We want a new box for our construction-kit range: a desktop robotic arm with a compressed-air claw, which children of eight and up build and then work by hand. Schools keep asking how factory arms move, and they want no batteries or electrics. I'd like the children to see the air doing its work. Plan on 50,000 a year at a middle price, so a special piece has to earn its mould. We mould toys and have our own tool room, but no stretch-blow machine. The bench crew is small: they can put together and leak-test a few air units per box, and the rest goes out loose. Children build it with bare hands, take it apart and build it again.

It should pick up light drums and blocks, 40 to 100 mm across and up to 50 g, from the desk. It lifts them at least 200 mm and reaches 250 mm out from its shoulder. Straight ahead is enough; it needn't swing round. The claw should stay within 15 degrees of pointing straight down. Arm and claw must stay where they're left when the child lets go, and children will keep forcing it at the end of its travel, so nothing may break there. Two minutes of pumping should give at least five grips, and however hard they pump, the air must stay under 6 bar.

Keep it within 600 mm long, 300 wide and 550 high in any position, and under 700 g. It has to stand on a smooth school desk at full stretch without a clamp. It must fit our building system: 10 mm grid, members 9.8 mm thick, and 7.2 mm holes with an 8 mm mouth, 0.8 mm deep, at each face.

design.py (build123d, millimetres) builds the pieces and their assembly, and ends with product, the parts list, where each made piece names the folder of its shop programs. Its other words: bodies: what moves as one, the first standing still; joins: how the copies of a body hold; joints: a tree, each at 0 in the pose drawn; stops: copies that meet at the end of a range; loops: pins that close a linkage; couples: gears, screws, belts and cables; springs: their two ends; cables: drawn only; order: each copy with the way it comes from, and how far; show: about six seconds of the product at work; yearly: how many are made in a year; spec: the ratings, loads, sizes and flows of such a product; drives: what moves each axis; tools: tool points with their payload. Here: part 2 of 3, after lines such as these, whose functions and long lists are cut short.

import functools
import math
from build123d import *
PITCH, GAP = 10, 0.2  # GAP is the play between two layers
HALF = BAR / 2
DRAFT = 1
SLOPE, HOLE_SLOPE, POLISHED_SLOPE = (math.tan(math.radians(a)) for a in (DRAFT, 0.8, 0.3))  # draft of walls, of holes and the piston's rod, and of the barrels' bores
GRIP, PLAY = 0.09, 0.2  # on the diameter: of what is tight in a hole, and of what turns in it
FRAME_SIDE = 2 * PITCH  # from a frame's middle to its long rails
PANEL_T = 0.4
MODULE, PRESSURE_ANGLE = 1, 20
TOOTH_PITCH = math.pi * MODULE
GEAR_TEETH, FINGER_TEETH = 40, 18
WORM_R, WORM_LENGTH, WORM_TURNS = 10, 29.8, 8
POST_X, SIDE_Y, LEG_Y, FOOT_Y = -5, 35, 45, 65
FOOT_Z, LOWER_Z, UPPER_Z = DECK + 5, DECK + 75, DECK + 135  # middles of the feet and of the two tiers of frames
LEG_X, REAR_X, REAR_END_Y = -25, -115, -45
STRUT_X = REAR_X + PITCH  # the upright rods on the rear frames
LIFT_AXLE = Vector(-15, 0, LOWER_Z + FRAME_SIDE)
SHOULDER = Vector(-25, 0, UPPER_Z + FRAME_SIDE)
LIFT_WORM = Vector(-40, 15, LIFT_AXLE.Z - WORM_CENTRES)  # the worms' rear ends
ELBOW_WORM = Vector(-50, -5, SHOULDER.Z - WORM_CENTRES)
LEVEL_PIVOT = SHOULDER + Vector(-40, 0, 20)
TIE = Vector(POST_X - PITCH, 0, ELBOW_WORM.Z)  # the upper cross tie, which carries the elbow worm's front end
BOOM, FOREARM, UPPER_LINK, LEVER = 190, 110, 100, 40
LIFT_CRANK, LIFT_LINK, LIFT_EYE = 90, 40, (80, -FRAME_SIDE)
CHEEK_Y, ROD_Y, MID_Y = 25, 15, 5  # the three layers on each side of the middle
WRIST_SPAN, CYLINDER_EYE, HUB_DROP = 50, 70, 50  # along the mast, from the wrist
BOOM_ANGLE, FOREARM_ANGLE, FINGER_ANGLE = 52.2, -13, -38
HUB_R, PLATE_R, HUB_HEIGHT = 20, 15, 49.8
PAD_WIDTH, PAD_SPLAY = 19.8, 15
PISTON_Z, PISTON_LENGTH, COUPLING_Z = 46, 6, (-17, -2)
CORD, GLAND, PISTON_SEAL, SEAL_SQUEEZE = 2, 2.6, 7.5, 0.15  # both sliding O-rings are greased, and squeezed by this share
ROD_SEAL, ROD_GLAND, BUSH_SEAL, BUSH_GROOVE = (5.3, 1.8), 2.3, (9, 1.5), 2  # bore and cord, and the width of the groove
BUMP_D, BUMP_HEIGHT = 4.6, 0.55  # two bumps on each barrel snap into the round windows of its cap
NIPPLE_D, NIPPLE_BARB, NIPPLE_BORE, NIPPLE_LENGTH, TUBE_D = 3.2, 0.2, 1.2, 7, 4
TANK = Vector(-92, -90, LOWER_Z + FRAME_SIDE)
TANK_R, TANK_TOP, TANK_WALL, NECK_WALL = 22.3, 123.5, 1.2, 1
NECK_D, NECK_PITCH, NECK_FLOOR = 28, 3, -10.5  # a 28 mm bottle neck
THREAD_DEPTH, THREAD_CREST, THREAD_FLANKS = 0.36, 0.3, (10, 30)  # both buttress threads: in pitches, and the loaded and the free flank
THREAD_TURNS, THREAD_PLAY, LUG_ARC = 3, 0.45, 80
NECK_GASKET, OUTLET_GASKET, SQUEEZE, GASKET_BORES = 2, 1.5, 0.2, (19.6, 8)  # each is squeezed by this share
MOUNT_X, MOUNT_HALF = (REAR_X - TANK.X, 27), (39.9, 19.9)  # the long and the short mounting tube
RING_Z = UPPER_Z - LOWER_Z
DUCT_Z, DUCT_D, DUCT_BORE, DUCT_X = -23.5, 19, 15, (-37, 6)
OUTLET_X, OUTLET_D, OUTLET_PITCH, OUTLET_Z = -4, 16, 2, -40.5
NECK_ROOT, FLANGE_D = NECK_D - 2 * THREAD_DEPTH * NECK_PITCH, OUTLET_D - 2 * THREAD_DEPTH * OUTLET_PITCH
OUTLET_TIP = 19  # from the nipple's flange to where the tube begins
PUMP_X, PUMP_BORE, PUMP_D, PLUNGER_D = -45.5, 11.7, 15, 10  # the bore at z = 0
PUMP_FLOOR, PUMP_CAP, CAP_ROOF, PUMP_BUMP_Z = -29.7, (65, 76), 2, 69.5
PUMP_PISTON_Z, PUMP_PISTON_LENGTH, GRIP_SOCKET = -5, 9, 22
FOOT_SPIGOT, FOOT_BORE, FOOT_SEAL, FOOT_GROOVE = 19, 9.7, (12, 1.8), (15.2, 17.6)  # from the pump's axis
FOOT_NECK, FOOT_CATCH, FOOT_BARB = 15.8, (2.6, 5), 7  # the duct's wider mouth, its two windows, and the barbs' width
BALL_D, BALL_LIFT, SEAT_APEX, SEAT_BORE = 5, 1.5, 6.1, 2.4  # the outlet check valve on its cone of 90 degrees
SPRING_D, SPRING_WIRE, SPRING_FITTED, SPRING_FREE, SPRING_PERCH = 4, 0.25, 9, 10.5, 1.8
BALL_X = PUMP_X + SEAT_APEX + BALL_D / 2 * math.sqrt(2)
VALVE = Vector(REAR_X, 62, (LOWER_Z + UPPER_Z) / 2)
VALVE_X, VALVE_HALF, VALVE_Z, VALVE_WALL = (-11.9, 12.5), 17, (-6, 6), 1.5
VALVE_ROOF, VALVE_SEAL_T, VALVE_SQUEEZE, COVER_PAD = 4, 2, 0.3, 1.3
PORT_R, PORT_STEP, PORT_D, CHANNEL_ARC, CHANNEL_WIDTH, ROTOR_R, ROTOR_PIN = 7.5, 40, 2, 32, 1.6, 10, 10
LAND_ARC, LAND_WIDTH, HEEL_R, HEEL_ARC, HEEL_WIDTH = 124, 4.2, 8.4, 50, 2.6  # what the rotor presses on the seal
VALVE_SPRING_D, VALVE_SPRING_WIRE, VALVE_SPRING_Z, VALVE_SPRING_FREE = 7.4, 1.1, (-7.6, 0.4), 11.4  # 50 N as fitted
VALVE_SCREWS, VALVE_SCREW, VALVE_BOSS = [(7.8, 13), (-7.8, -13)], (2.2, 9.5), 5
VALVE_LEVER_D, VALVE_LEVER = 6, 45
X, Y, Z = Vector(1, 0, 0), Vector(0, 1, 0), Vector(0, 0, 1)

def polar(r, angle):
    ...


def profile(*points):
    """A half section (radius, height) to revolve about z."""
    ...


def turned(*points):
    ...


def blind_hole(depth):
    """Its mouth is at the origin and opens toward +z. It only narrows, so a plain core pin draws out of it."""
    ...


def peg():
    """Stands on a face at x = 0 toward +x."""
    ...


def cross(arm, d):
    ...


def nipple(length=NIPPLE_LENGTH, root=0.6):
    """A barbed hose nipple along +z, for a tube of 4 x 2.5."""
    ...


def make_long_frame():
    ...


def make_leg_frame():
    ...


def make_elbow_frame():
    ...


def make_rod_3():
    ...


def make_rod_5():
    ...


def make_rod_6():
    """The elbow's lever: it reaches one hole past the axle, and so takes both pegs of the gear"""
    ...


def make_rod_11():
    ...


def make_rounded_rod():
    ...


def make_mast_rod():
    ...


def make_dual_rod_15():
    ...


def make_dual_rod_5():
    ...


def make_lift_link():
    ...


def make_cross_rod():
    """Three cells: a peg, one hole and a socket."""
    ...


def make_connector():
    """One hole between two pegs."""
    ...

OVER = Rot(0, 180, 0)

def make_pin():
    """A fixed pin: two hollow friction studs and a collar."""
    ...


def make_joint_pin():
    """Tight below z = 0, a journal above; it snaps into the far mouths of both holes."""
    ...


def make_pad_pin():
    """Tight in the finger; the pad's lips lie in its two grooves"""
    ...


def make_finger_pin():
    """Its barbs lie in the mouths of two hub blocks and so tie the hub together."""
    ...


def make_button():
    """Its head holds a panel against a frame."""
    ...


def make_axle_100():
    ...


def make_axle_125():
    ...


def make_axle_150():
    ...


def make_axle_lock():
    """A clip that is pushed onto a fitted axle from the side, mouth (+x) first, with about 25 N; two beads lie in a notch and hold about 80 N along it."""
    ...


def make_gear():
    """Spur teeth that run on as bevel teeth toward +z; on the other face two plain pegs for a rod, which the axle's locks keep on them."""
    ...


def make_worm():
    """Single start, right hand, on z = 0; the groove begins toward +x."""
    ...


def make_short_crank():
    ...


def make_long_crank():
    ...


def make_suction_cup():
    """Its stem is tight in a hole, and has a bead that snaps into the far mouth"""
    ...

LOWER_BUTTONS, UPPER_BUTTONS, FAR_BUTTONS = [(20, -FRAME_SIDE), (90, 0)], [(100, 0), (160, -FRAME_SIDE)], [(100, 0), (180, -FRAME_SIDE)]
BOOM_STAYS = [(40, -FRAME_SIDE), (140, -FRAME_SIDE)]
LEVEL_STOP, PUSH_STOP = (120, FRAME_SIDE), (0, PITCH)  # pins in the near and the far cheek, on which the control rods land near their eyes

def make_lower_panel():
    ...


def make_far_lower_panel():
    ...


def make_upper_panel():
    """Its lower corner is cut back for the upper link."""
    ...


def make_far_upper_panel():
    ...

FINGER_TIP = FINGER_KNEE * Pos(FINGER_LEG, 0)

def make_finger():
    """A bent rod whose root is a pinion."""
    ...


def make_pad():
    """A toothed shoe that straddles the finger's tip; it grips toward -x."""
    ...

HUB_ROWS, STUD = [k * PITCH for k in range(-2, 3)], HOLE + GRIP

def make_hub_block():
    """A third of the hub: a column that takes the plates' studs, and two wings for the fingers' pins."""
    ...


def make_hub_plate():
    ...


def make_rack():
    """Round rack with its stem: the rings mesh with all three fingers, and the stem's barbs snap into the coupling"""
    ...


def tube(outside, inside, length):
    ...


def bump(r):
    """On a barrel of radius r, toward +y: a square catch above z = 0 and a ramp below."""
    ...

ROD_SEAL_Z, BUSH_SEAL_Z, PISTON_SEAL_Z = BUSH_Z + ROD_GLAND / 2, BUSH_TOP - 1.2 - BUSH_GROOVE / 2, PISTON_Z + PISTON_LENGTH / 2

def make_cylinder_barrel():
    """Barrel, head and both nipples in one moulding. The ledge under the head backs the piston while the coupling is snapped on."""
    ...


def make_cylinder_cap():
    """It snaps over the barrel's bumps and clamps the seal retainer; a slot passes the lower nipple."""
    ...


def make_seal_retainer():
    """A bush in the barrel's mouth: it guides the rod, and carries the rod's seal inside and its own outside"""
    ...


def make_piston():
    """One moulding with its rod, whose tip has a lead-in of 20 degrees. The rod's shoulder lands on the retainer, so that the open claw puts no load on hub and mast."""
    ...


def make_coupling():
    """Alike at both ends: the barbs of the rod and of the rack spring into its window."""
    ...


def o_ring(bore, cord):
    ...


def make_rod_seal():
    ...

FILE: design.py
def make_bush_seal():
    return o_ring(*BUSH_SEAL)


def make_piston_seal():
    return o_ring(PISTON_SEAL, CORD)


# ================================ the valve ================================
VALVE_PORTS = [polar(PORT_R, k * PORT_STEP) for k in range(-2, 3)]  # exhaust, work, supply, work, exhaust
VALVE_MIDDLE, VALVE_LENGTH = sum(VALVE_X) / 2, VALVE_X[1] - VALVE_X[0]
VALVE_THROW = PORT_STEP / 2
LEVER_SLOT = VALVE_X[1] * math.tan(math.radians(VALVE_THROW)) + VALVE_LEVER_D / 2 / math.cos(math.radians(VALVE_THROW))
ROTOR_FACE, ROTOR_FOOT = VALVE_ROOF - VALVE_SEAL_T + VALVE_SQUEEZE, VALVE_Z[0] + COVER_PAD
VALVE_NIPPLE, SLOT_TOP, LEVER_CORE = 10, VALVE_LEVER_D / 2 + 0.7, VALVE_X[1] + 1.5
PORT_STEMS = [0, 0, 8, 0, 0]  # the supply nipple stands out beyond its neighbours, so that its tube can be gripped


def valve_corners(beyond):
    return [(x + math.copysign(beyond, x), y + math.copysign(beyond, y)) for x, y in VALVE_SCREWS]


def make_valve_body():
    with BuildPart() as body:
        with BuildSketch(), Locations((VALVE_MIDDLE, 0)):
            RectangleRounded(VALVE_LENGTH, 2 * VALVE_HALF, 1)
        extrude(amount=VALVE_Z[1], both=True, taper=DRAFT)
        with Locations([Pos(VALVE_X[0], y) * Rot(0, 0, 180) for y in (-PITCH, PITCH)]):
            add(peg())
        with BuildSketch(Plane.XY.offset(VALVE_Z[0])), Locations((VALVE_MIDDLE, 0)):
            Rectangle(VALVE_LENGTH - 2 * VALVE_WALL, 2 * (VALVE_HALF - VALVE_WALL))
        extrude(amount=VALVE_ROOF - VALVE_Z[0], taper=DRAFT, mode=Mode.SUBTRACT)
        with Locations((VALVE_X[1], 0, SLOT_TOP)):
            Box(2 * VALVE_WALL + 1, 2 * LEVER_SLOT, 10, align=(Align.CENTER, Align.CENTER, Align.MAX), mode=Mode.SUBTRACT)
        for port, stem in zip(VALVE_PORTS, PORT_STEMS):
            base, tip = VALVE_Z[1] + stem, VALVE_Z[1] + stem + VALVE_NIPPLE
            with Locations(port):
                add(turned((0, VALVE_ROOF), (TUBE_D / 2 + 0.3, VALVE_ROOF), (TUBE_D / 2 + 0.1, base + 0.3), (0, base + 0.3)))
                with Locations((0, 0, base)):
                    add(nipple(VALVE_NIPPLE))
                add(turned((0, VALVE_ROOF), (NIPPLE_BORE / 2 + 0.2 + stem / 32, VALVE_ROOF), (NIPPLE_BORE / 2, tip), (0, tip)), mode=Mode.SUBTRACT)
        with BuildSketch(Plane.XY.offset(VALVE_ROOF)), Locations(valve_corners(0.7)):
            RectangleRounded(VALVE_BOSS + 1.4, VALVE_BOSS + 1.4, 2)
        extrude(amount=ROTOR_FOOT - VALVE_ROOF, taper=DRAFT)  # the screws' bosses
        with Locations(VALVE_SCREWS):
            add(turned((0, ROTOR_FOOT), (1.2, ROTOR_FOOT), (0.9, ROTOR_FOOT + 0.5), (0.84, VALVE_ROOF - 1), (0, VALVE_ROOF - 1)), mode=Mode.SUBTRACT)
    return body.part


def make_valve_seal():
    """Sheet of 50 Shore A. The rotor's greased land slides on it, and that friction keeps the lever where it is set"""
    with BuildPart() as seal:
        with BuildSketch():
            with Locations((VALVE_MIDDLE, 0)):
                RectangleRounded(VALVE_LENGTH - 2 * VALVE_WALL - 0.4, 2 * (VALVE_HALF - VALVE_WALL) - 0.4, 1)
            with Locations(VALVE_PORTS):
                Circle(PORT_D / 2, mode=Mode.SUBTRACT)
            with Locations(valve_corners(2)):
                RectangleRounded(VALVE_BOSS + 4.4, VALVE_BOSS + 4.4, VALVE_BOSS / 2, mode=Mode.SUBTRACT)
        extrude(amount=VALVE_SEAL_T)
    return seal.part


def make_valve_rotor():
    """Centred, each channel covers one working port alone; thrown, it joins that port to the supply or to an exhaust.
    It floats on its spring, which presses the land on the seal with 0.48 MPa, whatever the sheet's thickness or age; the heel keeps it level."""
    r, low, relief, hub = VALVE_LEVER_D / 2, -3.2, ROTOR_FACE - 0.7, (ROTOR_PIN + PLAY) / 2
    knob = [p for x in (31, 34, 37) for p in ((r + 0.4, x), (r + 1.2, x + 0.6), (r + 1.2, x + 1.8), (r + 0.4, x + 2.4))]
    with BuildPart() as rotor:
        with Locations(Rot(0, 90, 0)):  # the lever's end is cored out
            add(turned((0, ROTOR_R - 2), (r, ROTOR_R - 2), (r, 30), *knob, (r + 1.2, 40.5), (r + 1.2, VALVE_LEVER - 1), (r + 0.2, VALVE_LEVER),
                       (1.65, VALVE_LEVER), (1.35, LEVER_CORE), (0, LEVER_CORE)))
        add(turned((0, relief), (VALVE_X[1], relief), (LEVER_CORE, r + 0.3), (0, r + 0.3)), mode=Mode.SUBTRACT)  # clears the seal
        revolve(profile((0, relief), (ROTOR_R - 0.05, relief), (ROTOR_R, 0), (ROTOR_R - 0.1, low), (ROTOR_R - 1.8, low), (ROTOR_R - 1.9, -0.8), (hub + 1.4, -0.8), (hub + 1.3, low),
                        (hub + 0.35, low), (hub + 0.05, low + 0.3), (hub, VALVE_SPRING_Z[1]), (0, VALVE_SPRING_Z[1])), Axis.Z)
        with BuildSketch(Plane.XY.offset(relief)):
            SlotArc(CenterArc((0, 0), PORT_R, -LAND_ARC / 2, LAND_ARC, mode=Mode.PRIVATE), LAND_WIDTH)
            SlotArc(CenterArc((0, 0), HEEL_R, 180 - HEEL_ARC / 2, HEEL_ARC, mode=Mode.PRIVATE), HEEL_WIDTH)
        extrude(amount=ROTOR_FACE - relief)
        with BuildSketch(Plane.XY.offset(ROTOR_FACE)):
            for side in (1, -1):
                SlotArc(CenterArc((0, 0), PORT_R, side * PORT_STEP - CHANNEL_ARC / 2, CHANNEL_ARC, mode=Mode.PRIVATE), CHANNEL_WIDTH)
        extrude(amount=-1.5, mode=Mode.SUBTRACT)
    return rotor.part


def make_valve_cover():
    r, cup, floor, top = ROTOR_PIN / 2, VALVE_SPRING_D / 2 + 0.15, VALVE_SPRING_Z[0], VALVE_SPRING_Z[1] - 0.7
    with BuildPart() as cover:
        with BuildSketch(Plane.XY.offset(VALVE_Z[0])), Locations((VALVE_MIDDLE, 0)):
            RectangleRounded(VALVE_LENGTH - 0.1, 2 * VALVE_HALF - 0.1, 1)
        extrude(amount=-VALVE_WALL)
        with BuildSketch(Plane.XY.offset(VALVE_Z[0])), Locations((VALVE_MIDDLE, 0)):
            Rectangle(VALVE_LENGTH - 2 * VALVE_WALL - 0.1, 2 * (VALVE_HALF - VALVE_WALL) - 0.1)
        extrude(amount=COVER_PAD)  # locates the cover and carries the spring's thrust
        # the rotor's pivot, which is also the spring's cup
        revolve(profile((0, floor - 1.3), (r - 0.1, floor - 1.3), (r, VALVE_Z[0] - VALVE_WALL), (r, ROTOR_FOOT), (r - 0.05, top - 0.3), (r - 0.3, top), (0, top)), Axis.Z)
        revolve(profile((0, floor), (cup, floor), (cup + 0.12, top), (0, top)), Axis.Z, mode=Mode.SUBTRACT)
        with Locations(VALVE_SCREWS):
            Cylinder(VALVE_SCREW[0] / 2 + 0.1, 2 * VALVE_HALF, mode=Mode.SUBTRACT)
    return cover.part


def make_valve_spring():
    return tube(VALVE_SPRING_D, VALVE_SPRING_D - 2 * VALVE_SPRING_WIRE, VALVE_SPRING_Z[1] - VALVE_SPRING_Z[0])


def make_valve_screw():
    d, length = VALVE_SCREW
    with BuildPart() as screw:
        revolve(profile((0, -length), (0.2, -length), (d / 2, 1.8 - length), (d / 2, 0), (2.1, 0), (2.1, 1), (1.4, 1.8), (0, 1.8)), Axis.Z)
        with BuildSketch(Plane.XY.offset(1.8)):
            add(cross(0.5, 2.2))
        extrude(amount=-1, mode=Mode.SUBTRACT)
    return screw.part


# ================================ tank and pump ================================
NECK_END = NECK_FLOOR + (1 - SQUEEZE) * NECK_GASKET


LOADED_FLANK, FREE_FLANK = (math.tan(math.radians(angle)) for angle in THREAD_FLANKS)


def buttress_thread(d, pitch):
    """Right hand, on z = 0, with the loaded flank on top; the crest begins toward +x."""
    tip, root, length = d / 2, d / 2 - THREAD_DEPTH * pitch, THREAD_TURNS * pitch
    turn = lambda r, slope: 360 * (THREAD_CREST / 2 + (tip - r) * slope / pitch)
    with BuildSketch() as section:
        with BuildLine():
            ThreePointArc(*(polar(tip, k * turn(tip, 0)) for k in (-1, 0, 1)))
            ThreePointArc(*(polar(root, a) for a in (turn(root, FREE_FLANK), 200, -turn(root, LOADED_FLANK))))
            for side, slope in ((1, FREE_FLANK), (-1, LOADED_FLANK)):
                Spline([polar(r, side * turn(r, slope)) for r in (root + (tip - root) * k / 6 for k in range(7))])
        make_face()
    one_turn = Solid.extrude_linear_with_rotation(section.sketch.face(), (0, 0, 0), (0, 0, pitch), 360)
    with BuildPart() as thread:
        with Locations([(0, 0, k * pitch) for k in range(THREAD_TURNS)]):
            add(one_turn)
        revolve(profile((0, 0), (root + 0.1, 0), (tip + 1, tip - root + 0.9), (tip + 1, length), (0, length)), Axis.Z, mode=Mode.INTERSECT)
    return thread.part


def lug_places(pitch):
    """The two segments of an inside thread: their bearings, and the heights of their crests over the start of the screw."""
    return [(90, 1.67 * pitch), (270, 1.17 * pitch)]


def thread_lugs(d, pitch):
    """An interrupted inside thread, which a mould forms through a window under each segment."""
    crest, back = d / 2 - THREAD_DEPTH * pitch + 0.12, d / 2 + THREAD_PLAY + 0.1
    under = lambda r: (r, 0.03 - 0.27 * pitch + (d / 2 - r) * LOADED_FLANK)
    over = lambda r: (r, 0.43 * pitch - 0.15 - (d / 2 - r) * FREE_FLANK)
    with BuildPart() as lug:
        revolve(profile(under(crest), under(back), over(back), over(crest)), Axis.Z, LUG_ARC)
    lead_angle = math.degrees(math.atan(pitch / math.pi / d))
    with BuildPart() as lugs, Locations([Rot(0, 0, a) * Pos(0, 0, z) * Rot(lead_angle, 0, -LUG_ARC / 2) for a, z in lug_places(pitch)]):
        add(lug.part)
    return lugs.part


def lug_window(d, pitch, angle, low, high, beyond=0):
    """The room under one segment, out to the bore or beyond it."""
    root, bore, arc = d / 2 - THREAD_DEPTH * pitch, d / 2 + THREAD_PLAY + beyond, LUG_ARC + 4
    with BuildPart() as window:
        with BuildSketch(Plane.XZ.rotated((0, 0, angle - arc / 2))):
            Polygon((root, low), (bore, low), (bore, high), (root, high), align=None)
        revolve(axis=Axis.Z, revolution_arc=arc)
    return window.part


def tank_outline(inset):
    neck, r, top = NECK_D / 2 + 0.1 - inset, TANK_R - inset, TANK_TOP - inset
    threaded, shoulder = NECK_ROOT / 2 - 0.1 - inset * NECK_WALL / TANK_WALL, NECK_END + THREAD_TURNS * NECK_PITCH
    with BuildSketch(Plane.XZ) as section:
        with BuildLine():
            Polyline((0, top), (0, NECK_END), (threaded, NECK_END), (threaded, shoulder - 1.3), (neck, shoulder + inset / 4), (neck, 4 + inset / 3))
            ThreePointArc((neck, 4 + inset / 3), (neck + 1.1, 6.5), (neck, 9 - inset / 3))
            Line((neck, 9 - inset / 3), (neck, 11 + 0.6 * inset))
            Spline((neck, 11 + 0.6 * inset), (r, 23), tangents=((1, 0.5), (0, 1)))
            Line((r, 23), (r, 98))
            Spline((r, 98), (16 - 0.8 * inset, 114 - 0.6 * inset), (4, top), tangents=((0, 1), (-1, 0.1)))
            Line((4, top), (0, top))
        make_face()
    return section.sketch


def tank_outside():
    with BuildPart() as bottle:
        revolve(tank_outline(0), Axis.Z)
        with Locations((0, 0, NECK_END)):
            add(buttress_thread(NECK_D, NECK_PITCH))
    return bottle.part


def make_tank():
    """A bottle that stands neck down. It is blown from a parison of PETG, as the shop has no stretch-blow machine for PET preforms"""
    with BuildPart() as tank:
        add(tank_outside())
        revolve(tank_outline(TANK_WALL), Axis.Z, mode=Mode.SUBTRACT)
    return tank.part


def make_neck_gasket():
    return tube(NECK_D - 0.2, GASKET_BORES[0], NECK_GASKET)  # 1 mm or more wider than the tank's rim on both sides


def make_outlet_gasket():
    return tube(FLANGE_D, GASKET_BORES[1], OUTLET_GASKET)


def mount_tube(half):
    """Along y, drafted from its middle."""
    with BuildPart() as stub:
        with BuildSketch(Plane.XZ):
            Circle(HALF + 0.05 + half * SLOPE)
        extrude(amount=half, both=True, taper=DRAFT)
    return stub.part


def mount_mouths(x, half, sides=(1, -1)):
    return [Pos(x, side * half) * Rot(-90 * side, 0, 0) for side in sides]


SPRING_X = BALL_X + SPRING_PERCH
CUP_RIM, PASSAGE = (17.5, 5), 4


def duct_windows():
    """Above and below the duct's mouth, for the barbs of the pump's foot"""
    with BuildPart() as windows:
        with BuildSketch(Plane.XY.offset(DUCT_Z)), Locations((DUCT_X[0] + sum(FOOT_CATCH) / 2, 0)):
            Rectangle(FOOT_CATCH[1] - FOOT_CATCH[0], FOOT_BARB + 0.4)
        extrude(amount=DUCT_D / 2 + 1, both=True, taper=-0.5)
    return windows.part


def make_manifold():
    neck, end, threaded = NECK_D / 2 + THREAD_PLAY, DUCT_X[1], THREAD_TURNS * OUTLET_PITCH
    seat_x, stop_x = SPRING_X + SPRING_FITTED, BALL_X + BALL_D / 2 + BALL_LIFT
    duct, ramp = Pos(0, 0, DUCT_Z) * Rot(0, 90, 0), DUCT_X[0] + FOOT_CATCH[1] + 0.3
    with BuildPart() as manifold:
        revolve(profile((0, -16), (11, -15), (15.9, -12.4), (15.9, 0.5), (CUP_RIM[0], 3), CUP_RIM, (0, CUP_RIM[1])), Axis.Z)  # cup
        with Locations(duct):
            add(turned((0, DUCT_X[0]), (DUCT_D / 2, DUCT_X[0]), (DUCT_D / 2, end - 1.5), (DUCT_D / 2 - 1, end - 0.4), (0, end)))
        with Locations((OUTLET_X, 0, OUTLET_Z)):
            add(buttress_thread(OUTLET_D, OUTLET_PITCH))
            add(turned((0, threaded), (OUTLET_D / 2 + 0.05, threaded), (OUTLET_D / 2 + 0.05, DUCT_Z - OUTLET_Z), (0, DUCT_Z - OUTLET_Z)))
        with BuildSketch(Plane.XZ), Locations((sum(MOUNT_X) / 2, -1.6)):
            Rectangle(MOUNT_X[1] - MOUNT_X[0], 2.4)
        extrude(amount=12, both=True, taper=DRAFT)  # the web that carries the tubes
        for x, half in zip(MOUNT_X, MOUNT_HALF):
            with Locations((x, 0)):
                add(mount_tube(half))
            with Locations(mount_mouths(x, half)):
                add(blind_hole(half - 0.8), mode=Mode.SUBTRACT)
        pilot = GASKET_BORES[0] / 2 - 0.1  # centres the gasket
        revolve(profile((0, NECK_FLOOR - 3), (pilot - 2, NECK_FLOOR - 3), (pilot - 1.3, NECK_FLOOR + 1.4), (pilot - 0.1, NECK_FLOOR + 1.4), (pilot, NECK_FLOOR),
                        (neck, NECK_FLOOR), (neck, 1), (15.6, 3.2), (15.7, CUP_RIM[1]), (0, CUP_RIM[1])), Axis.Z, mode=Mode.SUBTRACT)
        for angle, _ in lug_places(NECK_PITCH):
            add(lug_window(NECK_D, NECK_PITCH, angle, NECK_FLOOR - 5, NECK_FLOOR), mode=Mode.SUBTRACT)
        with Locations((0, 0, NECK_END)):
            add(thread_lugs(NECK_D, NECK_PITCH))
        with Locations(duct):  # the duct, with the post that seats the check valve's spring
            add(turned((FOOT_NECK / 2 + 0.4, DUCT_X[0]), (FOOT_NECK / 2, DUCT_X[0] + 0.5), (FOOT_NECK / 2, ramp), (DUCT_BORE / 2, ramp + 1.1), (DUCT_BORE / 2, PUMP_X + FOOT_SPIGOT),
                       (DUCT_BORE / 2 - 0.4, end - 2.2), (2.3, end - 2.2), (SPRING_D / 2, seat_x), (1.5, seat_x), (1.3, stop_x), (0, stop_x), (0, DUCT_X[0])), mode=Mode.SUBTRACT)
        add(duct_windows(), mode=Mode.SUBTRACT)
        with Locations((0, 0, NECK_FLOOR - 3)):
            Cylinder(PASSAGE / 2, 8, mode=Mode.SUBTRACT)
        with Locations((OUTLET_X, 0, OUTLET_Z)):
            add(turned((0, 0), (5.5, 0), (5.4, 8), (PASSAGE / 2, 8), (PASSAGE / 2, 11), (0, 11)), mode=Mode.SUBTRACT)
    return manifold.part


NIPPLE_FLANGE, FLANGE_T, NUT_EYE = OUTLET_Z - (1 - SQUEEZE) * OUTLET_GASKET, 1.5, 10.6


def make_outlet_nipple():
    """Its flange's sealing face is at z = 0."""
    r, tip, pilot, neck = NIPPLE_D / 2, -OUTLET_TIP, GASKET_BORES[1] / 2 - 0.1, NUT_EYE / 2 - 0.1
    end = tip - NIPPLE_LENGTH + 1
    with BuildPart() as outlet:
        revolve(profile((1.4, 1.4), (pilot - 0.2, 1.4), (pilot, 0), (FLANGE_D / 2, 0), (FLANGE_D / 2, -FLANGE_T), (neck, -FLANGE_T), (neck, -2.6), (2.8, -3),
                        (2.8, -8.5), (5, -9), (5, -10), (3.2, -10.5), (3.2, tip + 1), (2.6, tip),
                        (r, tip), (r, end + 2.7), (r + NIPPLE_BARB, end + 2.5), (r - 0.1, end), (NIPPLE_BORE / 2, end), (NIPPLE_BORE / 2 + 0.05, tip), (1.2, tip + 1)), Axis.Z)
    return outlet.part


NUT_HEIGHT, NUT_THREAD = 8.8, OUTLET_Z - NIPPLE_FLANGE + FLANGE_T


def make_outlet_nut():
    """The face that draws the nipple up is at z = 0."""
    r, bore = 10.8, OUTLET_D / 2 + THREAD_PLAY
    with BuildPart() as nut:
        revolve(profile((NUT_EYE / 2, -1.5), (r - 1.2, -1.5), (r - 0.1, -0.5), (r, NUT_HEIGHT - 1.5), (r, NUT_HEIGHT), (bore + 0.4, NUT_HEIGHT), (bore, NUT_HEIGHT - 0.4),
                        (bore, 0), (NUT_EYE / 2, 0)), Axis.Z)
        for angle, _ in lug_places(OUTLET_PITCH):
            add(lug_window(OUTLET_D, OUTLET_PITCH, angle, -1.5, 0), mode=Mode.SUBTRACT)
        with Locations((0, 0, NUT_THREAD)):
            add(thread_lugs(OUTLET_D, OUTLET_PITCH))
        with BuildSketch(Plane.XY.offset(NUT_HEIGHT - 1.5)), PolarLocations(r + 0.3, 20, 9):
            Circle(0.9)
        extrude(amount=-NUT_HEIGHT, taper=-1, mode=Mode.SUBTRACT)  # flutes
    return nut.part


CLIP_Z = (-6, PUMP_CAP[0] - RING_Z)
RING_SOCKET, RING_CORE_X = 25.5, MOUNT_X[0] - 1.3


def make_tank_ring():
    """Steadies the tank and clips round the pump."""
    inner, clip = TANK_R + 0.2, PUMP_D / 2 + 0.05
    with BuildPart() as ring:
        revolve(profile((0, -6), (inner + 1.7, -6), (inner + 1.8, -0.5), (inner + 2.5, 0), (inner + 2.4, 6), (0, 6)), Axis.Z)
        with Locations((PUMP_X, 0)):
            add(turned((0, CLIP_Z[0]), (clip + 2.3, CLIP_Z[0]), (clip + 2.4, 0), (clip + 2.3, CLIP_Z[1]), (0, CLIP_Z[1])))
        with BuildSketch(), Locations((PUMP_X + 13, 0)):
            Rectangle(13, 2.4)
        extrude(amount=CLIP_Z[1] - 1, both=True, taper=DRAFT)
        with Locations((MOUNT_X[0], 0)):
            add(mount_tube(MOUNT_HALF[0]))
        with BuildSketch(Plane.XZ), Locations((MOUNT_X[1], 0)):
            Circle(HALF + 0.1)
        extrude(amount=MOUNT_HALF[1])
        with Locations(mount_mouths(MOUNT_X[0], MOUNT_HALF[0])):
            add(blind_hole(RING_SOCKET), mode=Mode.SUBTRACT)
        with Locations(mount_mouths(MOUNT_X[1], MOUNT_HALF[1], (-1,))):
            add(blind_hole(MOUNT_HALF[1] - 1.5), mode=Mode.SUBTRACT)
        for side in (1, -1):
            with BuildSketch(Plane((RING_CORE_X, side * 5, 0), z_dir=(0, side, 0))):
                Circle(1.3)
            extrude(amount=10, taper=-DRAFT, mode=Mode.SUBTRACT)  # coring
        with BuildSketch(Plane.XY.offset(CLIP_Z[0])), Locations((MOUNT_X[0] - 2.7, 0)):
            Rectangle(2.6, 7.4)
        extrude(amount=8.6, taper=DRAFT, mode=Mode.SUBTRACT)  # coring
        for x, r in ((0, inner), (PUMP_X, clip)):
            with BuildSketch(), Locations((x, 0)):
                Circle(r)
            extrude(amount=10, both=True, taper=-DRAFT, mode=Mode.SUBTRACT)
        with BuildSketch(), Locations(Pos(PUMP_X, 0) * Rot(0, 0, 140) * Pos(9, 0)):
            Rectangle(10, 9)
        extrude(amount=10, both=True, taper=-DRAFT, mode=Mode.SUBTRACT)  # the clip's gap
        with BuildSketch(), Locations((PUMP_X, 0)):
            Rectangle(BUMP_D + 0.4, PUMP_D + 2 * BUMP_HEIGHT + 0.2)
        extrude(amount=10, both=True, taper=-DRAFT, mode=Mode.SUBTRACT)  # grooves that pass the barrel's bumps
    return ring.part


PUMP_TOP, FOOT_SHOULDER = PUMP_CAP[1] - CAP_ROOF, DUCT_X[0] - PUMP_X
FOOT = Pos(0, 0, DUCT_Z) * Rot(0, 90, 0)


def pump_r(z):
    """The polished bore, which widens toward the top."""
    return PUMP_BORE / 2 + z * POLISHED_SLOPE


def pump_bore():
    """With a lead-in of 16 degrees for the seal."""
    return turned((0, PUMP_FLOOR), (pump_r(PUMP_FLOOR), PUMP_FLOOR), (pump_r(PUMP_TOP - 1.4), PUMP_TOP - 1.4), (pump_r(PUMP_TOP) + 0.4, PUMP_TOP), (0, PUMP_TOP))


def make_pump_barrel():
    """Barrel and elbow in one moulding. The elbow's spigot snaps into the manifold behind an O-ring, and holds the check valve's seat"""
    r, shoulder, neck, spigot, root = PUMP_D / 2, FOOT_SHOULDER, FOOT_NECK / 2 - 0.08, DUCT_BORE / 2 - 0.08, FOOT_SEAL[0] / 2 + 0.05
    catch, floor, cage = shoulder + FOOT_CATCH[0] + 0.1, SEAT_APEX + BALL_D / 2, BALL_D / 2 + 0.15
    with BuildPart() as barbs:
        revolve(profile((neck - 1, catch), (neck + 0.55, catch), (neck + 0.55, catch + 0.5), (neck, catch + 2), (neck - 1, catch + 2)), Axis.Z)
        Box(2 * DUCT_D, FOOT_BARB, 2 * DUCT_D, mode=Mode.INTERSECT)
    with BuildPart() as barrel:
        revolve(profile((0, PUMP_FLOOR - 2.2), (r - 2, PUMP_FLOOR - 1.8), (r, PUMP_FLOOR + 0.2), (r, PUMP_TOP), (0, PUMP_TOP)), Axis.Z)
        with Locations(Pos(0, 0, PUMP_BUMP_Z) * OVER), PolarLocations(0, 2):
            add(bump(r))
        with Locations(FOOT):
            add(turned((0, 0), (7, 0), (10, 5), (10, shoulder), (neck, shoulder), (neck, catch + 2.4), (spigot, catch + 3.4), (spigot, FOOT_GROOVE[0]), (root, FOOT_GROOVE[0]),
                       (root, FOOT_GROOVE[1]), (spigot, FOOT_GROOVE[1]), (spigot, FOOT_SPIGOT - 0.4), (spigot - 0.4, FOOT_SPIGOT), (0, FOOT_SPIGOT)))
            add(barbs.part)
            add(turned((0, 0), (SEAT_BORE / 2, 0), (SEAT_BORE / 2, SEAT_APEX + SEAT_BORE / 2), (BALL_D / 2, floor), (FOOT_BORE / 2 - 0.2, floor), (FOOT_BORE / 2, FOOT_SPIGOT),
                       (0, FOOT_SPIGOT)), mode=Mode.SUBTRACT)
        with BuildSketch(Plane(FOOT).offset(floor)), PolarLocations(cage + 1.3, 3):
            Rectangle(2.6, 1.4)
        extrude(amount=BALL_D, taper=DRAFT)  # three ribs guide the ball
        add(pump_bore(), mode=Mode.SUBTRACT)
    return barrel.part


def make_foot_seal():
    return o_ring(*FOOT_SEAL)


def make_check_ball():
    with BuildPart() as ball:
        Sphere(BALL_D / 2)
    return ball.part


def make_check_spring():
    return tube(SPRING_D, SPRING_D - 2 * SPRING_WIRE, SPRING_FITTED)


CAP_R = 8.7


def pump_cap_bore():
    r, low = PUMP_D / 2 + 0.03, PUMP_CAP[0]
    return turned((0, low), (r + 0.45, low), (r + 0.08, low + 0.7), (r, PUMP_TOP), (0, PUMP_TOP))


def make_pump_cap():
    """Air comes in round the plunger. Two windows snap over the barrel's bumps"""
    (low, high), eye = PUMP_CAP, PLUNGER_D / 2 + 0.2
    with BuildPart() as cap:
        revolve(profile((eye + 0.2, low), (CAP_R, low), (CAP_R, high - 0.5), (CAP_R - 0.5, high), (eye, high), (eye, PUMP_TOP + 0.3), (eye + 0.2, PUMP_TOP)), Axis.Z)
        add(pump_cap_bore(), mode=Mode.SUBTRACT)
        with Locations((0, 0, PUMP_BUMP_Z)):
            Cylinder(BUMP_D / 2 + 0.05, 4 * CAP_R, rotation=(90, 0, 0), mode=Mode.SUBTRACT)
    return cap.part


PUMP_SEAL, PUMP_GROOVE = (7.5, 2.65), (2.2, 5.6)  # the ring is squeezed by 21% at the bottom of the stroke and 7% at the top
PLUNGER_TOP, PLUNGER_WEB = PUMP_CAP[1] + GRIP_SOCKET, (20, 22)
PLUNGER_HEAD, PLUNGER_NECK, PLUNGER_SLIT = 3, PLUNGER_D - 0.9, (3, 14)  # its end snaps into the handle
PUMP_STROKE = PUMP_TOP - PUMP_PISTON_Z - PUMP_PISTON_LENGTH


def make_pump_seal():
    return o_ring(*PUMP_SEAL)


def make_plunger():
    """One moulding with its piston. Going down, the ring lies on the upper flange and seals; going up, it drops over the slots and lets air in"""
    r, stem, groove, foot, top = pump_r(PUMP_PISTON_Z) - 0.12, PLUNGER_D / 2, PUMP_SEAL[0] / 2, PUMP_PISTON_Z, PLUNGER_TOP
    low, high, crown, catch, lean = foot + PUMP_GROOVE[0], foot + PUMP_GROOVE[1], foot + PUMP_PISTON_LENGTH, top - PLUNGER_HEAD, 0.06
    with BuildPart() as plunger:
        revolve(profile((0, PLUNGER_WEB[0]), (2, PLUNGER_WEB[0]), (2.3, foot), (r - 0.3, foot), (r, foot + 0.3), (r, low - lean), (groove, low), (groove, high), (r, high + lean), (r, crown),
                        (stem, crown), (stem, catch - 3), (PLUNGER_NECK / 2, catch - 1.7), (PLUNGER_NECK / 2, catch), (stem, catch), (stem, top - 1.4), (stem - 0.6, top),
                        (3.6, top), (2.95, PLUNGER_WEB[1]), (0, PLUNGER_WEB[1])), Axis.Z)
        with Locations((0, 0, foot)), PolarLocations(groove + 1.1, 2, 90):
            Box(3.2, 3, PUMP_GROOVE[1] - 1, align=(Align.CENTER, Align.CENTER, Align.MIN), mode=Mode.SUBTRACT)
        with Locations((0, 0, top)):
            Box(PLUNGER_SLIT[0], 2 * PLUNGER_D, 2 * PLUNGER_SLIT[1], mode=Mode.SUBTRACT)
    return plunger.part


GRIP_R = 8.6
GRIP_ROWS = [(0, 40, 12, 8.8), (10, 41, 10, 8.3), (18, 41.8, 7.4, 7), (24, 41.6, 5.7, 5.7), (27, 41.4, 3.8, 3.8), (28.3, 41.4, 1.4, 1.4)]  # y, middle z, half height, half width
GRIP_SLOTS = [((1.9, 24.6), (2.2, 47.5)), ((5.6, 25), (6.6, 47.2)), ((9.8, 34), (11, 46.6)), ((14.4, 37.2), (15.3, 45.6)), ((19, 39), (19.4, 44.4)), ((23.2, 40.8), (23.3, 42.4))]  # ends (y, z)


NECK_SLOT_Y, NECK_SLOT = 1.9, 2.1


def grip_windows():
    """They pass through the floors of the neck's slots and form the four catches for the plunger's head"""
    with BuildPart() as windows:
        with BuildSketch(Plane.YZ), Locations((0, GRIP_SOCKET - PLUNGER_HEAD / 2)), GridLocations(2 * NECK_SLOT_Y, 0, 2, 1):
            Rectangle(NECK_SLOT - 0.3, PLUNGER_HEAD)
        extrude(amount=GRIP_R + 1, both=True, taper=-0.8)
    return windows.part


def make_pump_handle():
    """A T-grip, cored by a fan of slots from both sides."""
    seat_r, catch = PLUNGER_D / 2 + 0.03, GRIP_SOCKET - PLUNGER_HEAD
    with BuildPart() as catches:
        revolve(profile((PLUNGER_NECK / 2 + 0.03, catch), (PLUNGER_NECK / 2 + 0.03, catch - 1.2), (seat_r + 0.3, catch - 3.2), (seat_r + 0.3, catch)), Axis.Z)
        with BuildSketch(), GridLocations(0, 2 * NECK_SLOT_Y, 1, 2):
            Rectangle(3 * GRIP_R, NECK_SLOT - 0.3)
        extrude(amount=GRIP_SOCKET, mode=Mode.INTERSECT)
    with BuildPart() as handle:
        for y, z, high, wide in [(-y, *row) for y, *row in GRIP_ROWS[:0:-1]] + GRIP_ROWS:
            with BuildSketch(Plane.XZ.offset(-y)), Locations((0, z)):
                Ellipse(wide, high)
        loft()
        for z, long, wide in ((0, GRIP_R, GRIP_R), (12, GRIP_R, GRIP_R), (22, GRIP_R + 0.1, GRIP_R), (30, 10.3, 8.3), (35, 14, 7.5), (40, 19, 5)):
            with BuildSketch(Plane.XY.offset(z)):
                Ellipse(wide, long + 0.01)
        loft()
        revolve(profile((0, -1), (GRIP_R + 1, -1), (GRIP_R + 1, 0.4), (seat_r + 0.6, 0.02), (seat_r + 0.2, 0.6), (seat_r, GRIP_SOCKET), (0, GRIP_SOCKET)), Axis.Z, mode=Mode.SUBTRACT)
        add(catches.part)
        add(grip_windows(), mode=Mode.SUBTRACT)
        for side in (1, -1):
            with BuildSketch(Plane((side * 1.1, 0, 0), x_dir=Y * side, z_dir=X * side)):
                for (y0, z0), (y1, z1) in GRIP_SLOTS:
                    for hand in (1, -1):
                        SlotCenterPoint((hand * (y0 + y1) / 2, (z0 + z1) / 2), (hand * y1, z1), 2.3)
            extrude(amount=10, taper=-DRAFT, mode=Mode.SUBTRACT)
            with BuildSketch(Plane((side * 6.6, 0, 0), x_dir=Y * side, z_dir=X * side)), Locations((NECK_SLOT_Y, 14), (-NECK_SLOT_Y, 14)):
                SlotCenterToCenter(23, NECK_SLOT, 90)
            extrude(amount=3, mode=Mode.SUBTRACT)
    return handle.part


def way(angle):
    """A direction in the arm's plane, counted up from +x."""
    x, z = polar(1, angle)
    return Vector(x, 0, z)


def bearing(a, b):
    return math.degrees(math.atan2(b.Z - a.Z, b.X - a.X))


def meet(a, reach_a, b, reach_b, side):
    """Where a link from a meets a link from b, on the left (1) or the right (-1) of the line from a to b."""
    d = (b - a).length
    return a + way(bearing(a, b) + side * math.degrees(math.acos((d * d + reach_a**2 - reach_b**2) / (2 * d * reach_a)))) * reach_a


def seat(at, along, face):
    """Places a piece with its origin at a point, its x along one direction and its z along another."""
    return Plane(at, x_dir=along, z_dir=face).location


def layer(point, angle, y, face=-1):
    """Places a link in the layer y."""
    return seat(point + Y * y, way(angle), Y * face)


def on_boom(along, up, y=0, angle=BOOM_ANGLE):
    return SHOULDER + way(angle) * along + way(angle + 90) * up + Y * y


def worm_spin(worm, gear, gear_angle):
    """The turn about +x that brings a worm's groove under a tooth of its gear."""
    tooth_x = gear.X + math.radians((gear_angle + 90) % (360 / GEAR_TEETH)) * GEAR_TEETH * MODULE / 2
    groove_x = worm.X + 0.1 + WORM_LENGTH - WORM_TURNS * TOOTH_PITCH
    return 360 * (groove_x - tooth_x) / TOOTH_PITCH % 360


ELBOW = on_boom(BOOM, 0)
WRIST = ELBOW + way(FOREARM_ANGLE) * FOREARM
BOOM_EYE = on_boom(*LIFT_EYE)
CRANK_EYE = meet(LIFT_AXLE, LIFT_CRANK, BOOM_EYE, LIFT_LINK, -1)
CRANK_ANGLE, LEVER_ANGLE = bearing(LIFT_AXLE, CRANK_EYE), FOREARM_ANGLE + 180
LEVER_EYE, TAIL_EYE = SHOULDER + way(LEVER_ANGLE) * LEVER, ELBOW + way(LEVER_ANGLE) * LEVER
LEVEL_EYE = meet(LEVEL_PIVOT, BOOM, ELBOW, 2 * FRAME_SIDE, 1)
LEVEL_ANGLE, FRAME_ANGLE = bearing(LEVEL_PIVOT, LEVEL_EYE), bearing(ELBOW, LEVEL_EYE) - 90
FRAME_EYE = ELBOW + way(FRAME_ANGLE + 90) * PITCH + way(FRAME_ANGLE) * 4 * PITCH
MAST_EYE = meet(FRAME_EYE, UPPER_LINK, WRIST, WRIST_SPAN, 1)
UP_MAST = way(bearing(WRIST, MAST_EYE))
MAST = seat(WRIST, way(bearing(WRIST, MAST_EYE) - 90), UP_MAST)
CYLINDER = MAST * Pos(0, HUB_R)
HUB = CYLINDER * Pos(0, 0, -HUB_DROP)
FINGERS = [HUB * Rot(0, 0, a) * Pos(HUB_R, 0) * Rot(90, 0, 0) * Rot(0, 0, FINGER_ANGLE) for a in (90, 210, 330)]
LIFT_SHAFT = Pos(LIFT_WORM) * Rot(worm_spin(LIFT_WORM, LIFT_AXLE, CRANK_ANGLE), 0, 0) * seat((0, 0, 0), Z, X)
ELBOW_SHAFT = Pos(ELBOW_WORM) * Rot(worm_spin(ELBOW_WORM, SHOULDER, LEVER_ANGLE), 0, 0) * seat((0, 0, 0), Z, X)

HAND_CRANKS = [LIFT_SHAFT * Pos(0, 0, REAR_X - PITCH - LIFT_WORM.X) * Rot(0, 0, 180), ELBOW_SHAFT * Pos(0, 0, REAR_X - PITCH - ELBOW_WORM.X)]
CRANK_STAY = LIFT_AXLE + way(CRANK_ANGLE) * 3 * PITCH
PUMP, VALVE_SEAT = Pos(TANK) * Pos(PUMP_X, 0), seat(VALVE, Y, X)
OUTLET = Pos(TANK) * Pos(OUTLET_X, 0, NIPPLE_FLANGE)
DUCT = Pos(TANK) * Pos(0, 0, DUCT_Z) * Rot(0, 90, 0)
GUARD = seat(TANK + Vector(MOUNT_X[1], MOUNT_HALF[1] + HALF + 0.2, 0), way(67), Y) * Pos(-2 * PITCH, 0)  # a fourth finger guards the tank
SIDES = (-1, 1)  # the tank's side, the valve's side
TIERS = (LOWER_Z, UPPER_Z)


def on_mast(up, y):
    return WRIST + UP_MAST * up + Y * y


def rails(z):
    return z - FRAME_SIDE, z + FRAME_SIDE


def on_side(x, side, z):
    """On the inner face of a tower side."""
    return Vector(x, side * (SIDE_Y - PITCH / 2), z)


# Each pin: where it stands, the way from its first piece to its second, and those two pieces.
PINS = [
    *((Vector(x, s * LEG_Y, FOOT_Z + PITCH / 2), -Z, f"Leg frame-{k}", f"Long frame-{k}") for k, s in enumerate(SIDES, 1) for x in rails(LEG_X)),
    *((Vector(POST_X, s * (LEG_Y - PITCH / 2), FOOT_Z + h), Y * s, f"Dual rod 15-{k}", f"Leg frame-{k}") for k, s in enumerate(SIDES, 1) for h in (20, 40)),
    *((Vector(POST_X - PITCH / 2, s * SIDE_Y, z), -X, f"Dual rod 15-{k}", f"Long frame-{k + 4}") for k, s in enumerate(SIDES, 1) for z in rails(UPPER_Z)),
    *((Vector(REAR_X + PITCH / 2, s * SIDE_Y, z), -X, f"Long frame-{k + 2}", "Long frame-7") for k, s in enumerate(SIDES, 1) for z in rails(LOWER_Z)),
    (on_side(POST_X, 1, LIFT_WORM.Z), Y, "Cross rod-2", "Dual rod 15-2"),
    *((on_side(LEVEL_PIVOT.X, -1, z), Y, "Long frame-5", "Rounded rod-1") for z in rails(UPPER_Z)),
    (on_side(ELBOW_WORM.X - PITCH / 2, -1, LOWER_Z + FRAME_SIDE), Y, "Long frame-3", "Rod 5-1"),
    (on_side(ELBOW_WORM.X - PITCH / 2, -1, UPPER_Z - FRAME_SIDE), Y, "Long frame-5", "Rod 5-1"),
    *((on_side(LIFT_WORM.X - PITCH / 2, 1, z), -Y, "Long frame-4", "Rod 5-2") for z in rails(LOWER_Z)),
    *((Vector(REAR_X + PITCH / 2, LIFT_WORM.Y, z), X, "Long frame-7", "Rod 5-3") for z in rails(LOWER_Z)),
    *((Vector(REAR_X + PITCH / 2, ELBOW_WORM.Y, z), X, "Long frame-8", "Rod 5-4") for z in rails(UPPER_Z)),
    *((Vector(REAR_X + PITCH / 2, -MID_Y, z), X, "Long frame-7", "Rod 11-1") for z in rails(LOWER_Z)),
    (LEVEL_EYE - way(LEVEL_ANGLE) * 14.5 * PITCH - Y * ROD_Y, -way(LEVEL_ANGLE), "Dual rod 15-3", "Dual rod 5-1"),
    (LEVER_EYE + way(BOOM_ANGLE) * 14.5 * PITCH + Y * ROD_Y, way(BOOM_ANGLE), "Dual rod 15-4", "Dual rod 5-2"),
    *((on_mast(CYLINDER_EYE + k * PITCH, 0), Y, "Mast rod-2", "Rod 3-1") for k in (1, 2)),
    (on_mast(CYLINDER_EYE, PITCH), Y, "Rod 3-1", "Cylinder barrel-1"),
    *((on_mast(k * PITCH - HUB_DROP, 0), Y, "Mast rod-1", "Hub block-1") for k in (-1, 1)),
    (TANK + Vector(MOUNT_X[1], MOUNT_HALF[1] + 0.1, 0), Y, "Manifold-1", "Finger-4"),
    ((GUARD * FINGER_TIP * Pos(0, 0, -PITCH / 2)).position, -Y, "Finger-4", None),
    (on_mast(1.5 * PITCH, -MID_Y), UP_MAST, "Mast rod-1", "Mast rod-2"),
    (on_boom(*LEVEL_STOP, -2 * PITCH), Y, "Long frame-11", None),
    (on_boom(*PUSH_STOP, 2 * PITCH), -Y, "Long frame-10", None),
]
LEVEL_STOP_PIN, PUSH_STOP_PIN = f"Pin-{len(PINS) - 1}", f"Pin-{len(PINS)}"
# Each joint pin: the same, from the piece that it is tight in to the one that turns on it.
JOINT_PINS = [
    *((CRANK_EYE + Y * s * 2 * PITCH, Y * -s, f"Rod 11-{k + 1}", f"Lift link-{k}") for k, s in enumerate(SIDES, 1)),
    *((BOOM_EYE + Y * s * 2 * PITCH, Y * -s, f"Long frame-{k + 8}", f"Lift link-{k}") for k, s in enumerate(SIDES, 1)),
    (LEVEL_PIVOT - Y * 2 * PITCH, Y, "Rounded rod-1", "Dual rod 5-1"),
    (LEVEL_EYE - Y * PITCH, -Y, "Elbow frame-1", "Dual rod 15-3"),
    (LEVER_EYE + Y * PITCH, Y, "Rod 6-1", "Dual rod 15-4"),
    (TAIL_EYE + Y * PITCH, Y, "Dual rod 15-5", "Dual rod 5-2"),
    (FRAME_EYE - Y * PITCH, -Y, "Elbow frame-1", "Rod 11-4"),
    (MAST_EYE - Y * PITCH, -Y, "Mast rod-2", "Rod 11-4"),
    (WRIST, -Y, "Connector-5", "Mast rod-1"),
]
PANEL_Y = CHEEK_Y - HALF - PANEL_T / 2
BUTTONS = [(on_boom(*p, s * (PANEL_Y - PANEL_T / 2)), Y * s, f"Long frame-{frame}")
           for s, frame, places in ((-1, 9, LOWER_BUTTONS), (-1, 11, UPPER_BUTTONS), (1, 10, LOWER_BUTTONS), (1, 12, FAR_BUTTONS)) for p in places]


def pointing(at, direction):
    return Plane(at, z_dir=direction).location


def towards(place, direction):
    return (place * Pos(direction)).position - place.position


def clipped(place, side):
    """Turns a lock on its axle by quarters, so that it is pushed on from as near to one side as the cross allows."""
    return min((place * Rot(0, 0, a) for a in range(0, 360, 90)), key=lambda turned_to: towards(turned_to, X).dot(side))


# Each lock: its axle and its place. One stands against each gear and one behind the lever on the upper gear's pegs; the others keep axles and cranks in.
LOCKS = [
    *(("Axle 100-2", clipped(layer(SHOULDER, LEVER_ANGLE, y), Z)) for y in (-42.5, -17.5)),
    *(("Axle 100-3", clipped(layer(ELBOW, BOOM_ANGLE, y), way(BOOM_ANGLE))) for y in (-32.5, -17.5, -12.5, 12.5)),
    *(("Axle 100-2", clipped(layer(SHOULDER, LEVER_ANGLE, y), Z)) for y in (12.5, -12.5)),
    *(("Axle 100-1", clipped(layer(LIFT_AXLE, CRANK_ANGLE, y), X)) for y in (7.5, -17.5)),  # the gear's sprue lies in the lock's mouth
    ("Axle 150-1", clipped(HAND_CRANKS[0] * Pos(0, 0, 27.5), -Y)),
    *((shaft, crank * Pos(0, 0, -7.5)) for shaft, crank in zip(("Axle 150-1", "Axle 125-1"), HAND_CRANKS)),
    *(("Axle 125-1", clipped(HAND_CRANKS[1] * Pos(0, 0, z), Z)) for z in (62.5, 27.5)),  # they pass the worm's thrust to the rear rod
    ("Axle 150-1", clipped(HAND_CRANKS[0] * Pos(0, 0, 72.5), -Y)),  # backs the lower worm's rear bearing in the same way
]


if __name__ == "__main__":
    long_frame, leg_frame, rod_5, rod_11, mast_rod = make_long_frame(), make_leg_frame(), make_rod_5(), make_rod_11(), make_mast_rod()
    dual_rod_15, dual_rod_5, lift_link, cross_rod, connector = make_dual_rod_15(), make_dual_rod_5(), make_lift_link(), make_cross_rod(), make_connector()
    pin, joint_pin, button, lock, axle_100 = make_pin(), make_joint_pin(), make_button(), make_axle_lock(), make_axle_100()
    gear, worm, cup, valve_screw = make_gear(), make_worm(), make_suction_cup(), make_valve_screw()
    finger, pad, pad_pin, finger_pin, hub_block, hub_plate = make_finger(), make_pad(), make_pad_pin(), make_finger_pin(), make_hub_block(), make_hub_plate()
    assembly = Compound(children=[
        *[seat((LEG_X - FRAME_SIDE, s * FOOT_Y, FOOT_Z), X, Z) * long_frame for s in SIDES],  # Long frame
        *[seat((POST_X - PITCH, s * SIDE_Y, LOWER_Z), -X, Y * s) * long_frame for s in SIDES],  # Long frame
        *[seat((STRUT_X, s * SIDE_Y, UPPER_Z), X, Y * s) * long_frame for s in SIDES],  # Long frame
        *[seat((REAR_X, REAR_END_Y, z), Y, -X) * long_frame for z in TIERS],  # Long frame
        *[layer(on_boom(along, 0), BOOM_ANGLE, s * CHEEK_Y, s) * long_frame for along in (0, 10 * PITCH) for s in SIDES],  # Long frame
        *[seat((LEG_X, s * LEG_Y, FOOT_Z + 5 * PITCH), -Z, Y * s) * leg_frame for s in SIDES],  # Leg frame
        *[seat((LEG_X + 8 * PITCH, s * FOOT_Y, FOOT_Z), X, Z) * leg_frame for s in SIDES],  # Leg frame
        *[Pos(LEG_X + 12 * PITCH, s * FOOT_Y) * cup for s in SIDES],  # Suction cup
        Pos(REAR_X - PITCH, -MID_Y) * cup,  # Suction cup-3
        *[seat((POST_X, s * SIDE_Y, FOOT_Z + 2 * PITCH), Z, Y) * dual_rod_15 for s in SIDES],  # Dual rod 15
        layer(LEVEL_EYE, LEVEL_ANGLE + 180, -ROD_Y) * dual_rod_15,  # Dual rod 15-3
        layer(LEVER_EYE, BOOM_ANGLE, ROD_Y) * dual_rod_15,  # Dual rod 15-4
        layer(TAIL_EYE, FOREARM_ANGLE, MID_Y) * dual_rod_15,  # Dual rod 15-5
        layer(LEVEL_PIVOT, LEVEL_ANGLE, -ROD_Y) * dual_rod_5,  # Dual rod 5-1
        layer(TAIL_EYE, BOOM_ANGLE + 180, ROD_Y) * dual_rod_5,  # Dual rod 5-2
        seat(TIE - Y * CHEEK_Y, Y, X) * dual_rod_5,  # Dual rod 5-3
        *[layer(CRANK_EYE, bearing(CRANK_EYE, BOOM_EYE), s * ROD_Y) * lift_link for s in SIDES],  # Lift link
        *[seat((POST_X, y, LIFT_WORM.Z), Y, X) * cross_rod for y in (-CHEEK_Y, MID_Y)],  # Cross rod
        seat(ELBOW_WORM + Vector(-PITCH / 2, -PITCH, 0), Y, X) * cross_rod,  # Cross rod-3
        seat((REAR_X, -MID_Y, FOOT_Z), -X, Z) * cross_rod,  # Cross rod-4
        seat(CRANK_STAY - Y * ROD_Y, Y, way(CRANK_ANGLE)) * cross_rod,  # Cross rod-5
        *[seat(on_boom(*p, -ROD_Y), Y, way(BOOM_ANGLE)) * cross_rod for p in BOOM_STAYS],  # Cross rod
        seat(LIFT_WORM - X * PITCH / 2, Y, X) * connector,  # Connector-1
        seat(CRANK_STAY + Y * ROD_Y, Y, way(CRANK_ANGLE)) * connector,  # Connector-2
        *[seat(on_boom(*p, ROD_Y), Y, way(BOOM_ANGLE)) * connector for p in BOOM_STAYS],  # Connector
        layer(WRIST, FOREARM_ANGLE, MID_Y) * connector,  # Connector-5
        seat(TIE + Y * CHEEK_Y, Y, X) * connector,  # Connector-6
        seat((LEVEL_PIVOT.X, -CHEEK_Y, LEVEL_PIVOT.Z), -Z, Y) * make_rounded_rod(),  # Rounded rod-1
        seat((ELBOW_WORM.X - PITCH / 2, -CHEEK_Y, LOWER_Z + FRAME_SIDE), Z, Y) * rod_5,  # Rod 5-1
        seat((LIFT_WORM.X - PITCH / 2, CHEEK_Y, LOWER_Z - FRAME_SIDE), Z, Y) * rod_5,  # Rod 5-2
        *[seat((STRUT_X, shaft.Y, z - FRAME_SIDE), Z, X) * rod_5 for shaft, z in zip((LIFT_WORM, ELBOW_WORM), TIERS)],  # Rod 5
        layer(LEVER_EYE, FOREARM_ANGLE, MID_Y) * make_rod_6(),  # Rod 6-1
        seat((STRUT_X, -MID_Y, FOOT_Z), Z, X) * rod_11,  # Rod 11-1
        *[layer(CRANK_EYE, CRANK_ANGLE + 180, s * CHEEK_Y) * rod_11 for s in SIDES],  # Rod 11
        layer(FRAME_EYE, bearing(FRAME_EYE, MAST_EYE), -ROD_Y) * rod_11,  # Rod 11-4
        layer(ELBOW, FRAME_ANGLE, -MID_Y) * Pos(0, FRAME_SIDE) * make_elbow_frame(),  # Elbow frame-1
        *[seat(on_mast(up, -MID_Y), UP_MAST, Y) * mast_rod for up in (-6 * PITCH, 3 * PITCH)],  # Mast rod
        seat(on_mast(CYLINDER_EYE, MID_Y), UP_MAST, Y) * make_rod_3(),  # Rod 3-1
        layer(SHOULDER, BOOM_ANGLE, -PANEL_Y) * make_lower_panel(),  # Lower panel-1
        layer(SHOULDER, BOOM_ANGLE, -PANEL_Y) * make_upper_panel(),  # Upper panel-1
        layer(SHOULDER, BOOM_ANGLE, PANEL_Y) * make_far_lower_panel(),  # Far lower panel-1
        layer(SHOULDER, BOOM_ANGLE, PANEL_Y) * make_far_upper_panel(),  # Far upper panel-1
        *[pointing(at, direction) * button for at, direction, _ in BUTTONS],  # Button
        *[pointing(at, direction) * pin for at, direction, *_ in PINS],  # Pin
        *[pointing(at, direction) * joint_pin for at, direction, *_ in JOINT_PINS],  # Joint pin
        layer(LIFT_AXLE, CRANK_ANGLE, LIFT_WORM.Y) * gear,  # Gear-1
        layer(SHOULDER, LEVER_ANGLE, ELBOW_WORM.Y) * gear,  # Gear-2
        *[shaft * Pos(0, 0, 0.1) * worm for shaft in (LIFT_SHAFT, ELBOW_SHAFT)],  # Worm
        layer(LIFT_AXLE, CRANK_ANGLE, 50) * axle_100,  # Axle 100-1
        layer(SHOULDER, LEVER_ANGLE, 50) * axle_100,  # Axle 100-2
        layer(ELBOW, BOOM_ANGLE, 40) * axle_100,  # Axle 100-3
        HAND_CRANKS[1] * Pos(0, 0, -PITCH) * make_axle_125(),  # Axle 125-1
        HAND_CRANKS[0] * Pos(0, 0, -PITCH) * make_axle_150(),  # Axle 150-1
        HAND_CRANKS[0] * make_short_crank(),  # Short crank-1
        HAND_CRANKS[1] * make_long_crank(),  # Long crank-1
        *[place * lock for _, place in LOCKS],  # Axle lock
        *[HUB * Rot(0, 0, a) * hub_block for a in (0, 120, 240)],  # Hub block
        HUB * Pos(0, 0, HUB_ROWS[-1]) * hub_plate,  # Hub plate-1
        HUB * Pos(0, 0, HUB_ROWS[0]) * Rot(0, 180, 0) * hub_plate,  # Hub plate-2
        HUB * Rot(0, 0, 90) * make_rack(),  # Rack-1
        *[place * finger for place in (*FINGERS, GUARD)],  # Finger
        *[place * finger_pin for place in FINGERS],  # Finger pin
        *[place * FINGER_TIP * Rot(0, 0, 90 - PAD_SPLAY) * pad for place in FINGERS],  # Pad
        *[place * FINGER_TIP * pad_pin for place in FINGERS],  # Pad pin
        CYLINDER * make_cylinder_barrel(),  # Cylinder barrel-1
        CYLINDER * make_cylinder_cap(),  # Cylinder cap-1
        CYLINDER * make_seal_retainer(),  # Seal retainer-1
        CYLINDER * Pos(0, 0, ROD_SEAL_Z) * make_rod_seal(),  # Rod seal-1
        CYLINDER * Pos(0, 0, BUSH_SEAL_Z) * make_bush_seal(),  # Bush seal-1
        CYLINDER * Pos(0, 0, PISTON_SEAL_Z) * make_piston_seal(),  # Piston seal-1
        CYLINDER * Rot(0, 0, 90) * make_piston(),  # Piston-1
        CYLINDER * Pos(0, 0, COUPLING_Z[0]) * make_coupling(),  # Coupling-1
        VALVE_SEAT * make_valve_body(),  # Valve body-1
        VALVE_SEAT * Pos(0, 0, VALVE_ROOF - VALVE_SEAL_T) * make_valve_seal(),  # Valve seal-1
        VALVE_SEAT * make_valve_rotor(),  # Valve rotor-1
        VALVE_SEAT * Pos(0, 0, VALVE_SPRING_Z[0]) * make_valve_spring(),  # Valve spring-1
        VALVE_SEAT * make_valve_cover(),  # Valve cover-1
        *[VALVE_SEAT * Pos(x, y, VALVE_Z[0] - VALVE_WALL) * OVER * valve_screw for x, y in VALVE_SCREWS],  # Valve screw
        Pos(TANK) * make_manifold(),  # Manifold-1
        Pos(TANK) * Pos(0, 0, NECK_FLOOR) * make_neck_gasket(),  # Neck gasket-1
        Pos(TANK) * make_tank(),  # Tank-1
        Pos(TANK) * Pos(0, 0, RING_Z) * make_tank_ring(),  # Tank ring-1
        OUTLET * Pos(0, 0, -SQUEEZE * OUTLET_GASKET / 2) * make_outlet_gasket(),  # Outlet gasket-1
        OUTLET * make_outlet_nipple(),  # Outlet nipple-1
        OUTLET * Pos(0, 0, -FLANGE_T) * make_outlet_nut(),  # Outlet nut-1
        DUCT * Pos(0, 0, PUMP_X + sum(FOOT_GROOVE) / 2) * make_foot_seal(),  # Foot seal-1
        DUCT * Pos(0, 0, BALL_X) * make_check_ball(),  # Check ball-1
        DUCT * Pos(0, 0, SPRING_X) * make_check_spring(),  # Check spring-1
        PUMP * make_pump_barrel(),  # Pump barrel-1
        PUMP * make_pump_cap(),  # Pump cap-1
        PUMP * Pos(0, 0, PUMP_PISTON_Z + PUMP_GROOVE[1] - PUMP_SEAL[1] / 2) * make_pump_seal(),  # Pump seal-1
        PUMP * make_plunger(),  # Plunger-1
        PUMP * Pos(0, 0, PUMP_CAP[1]) * make_pump_handle(),  # Pump handle-1
    ])


# ================================ the product ================================
def made(material, finish, *names, **more):
    return {name: {"folder": name.lower().replace(" ", "_"), "material": material, "finish": finish, **more} for name in names}


RED, BLACK, GREY = "#c8161d plastic", "black plastic", "#9a9c9e plastic"
BLUE, PALE_BLUE = "clear #3f9be0 plastic", "clear #72c3e6 plastic"
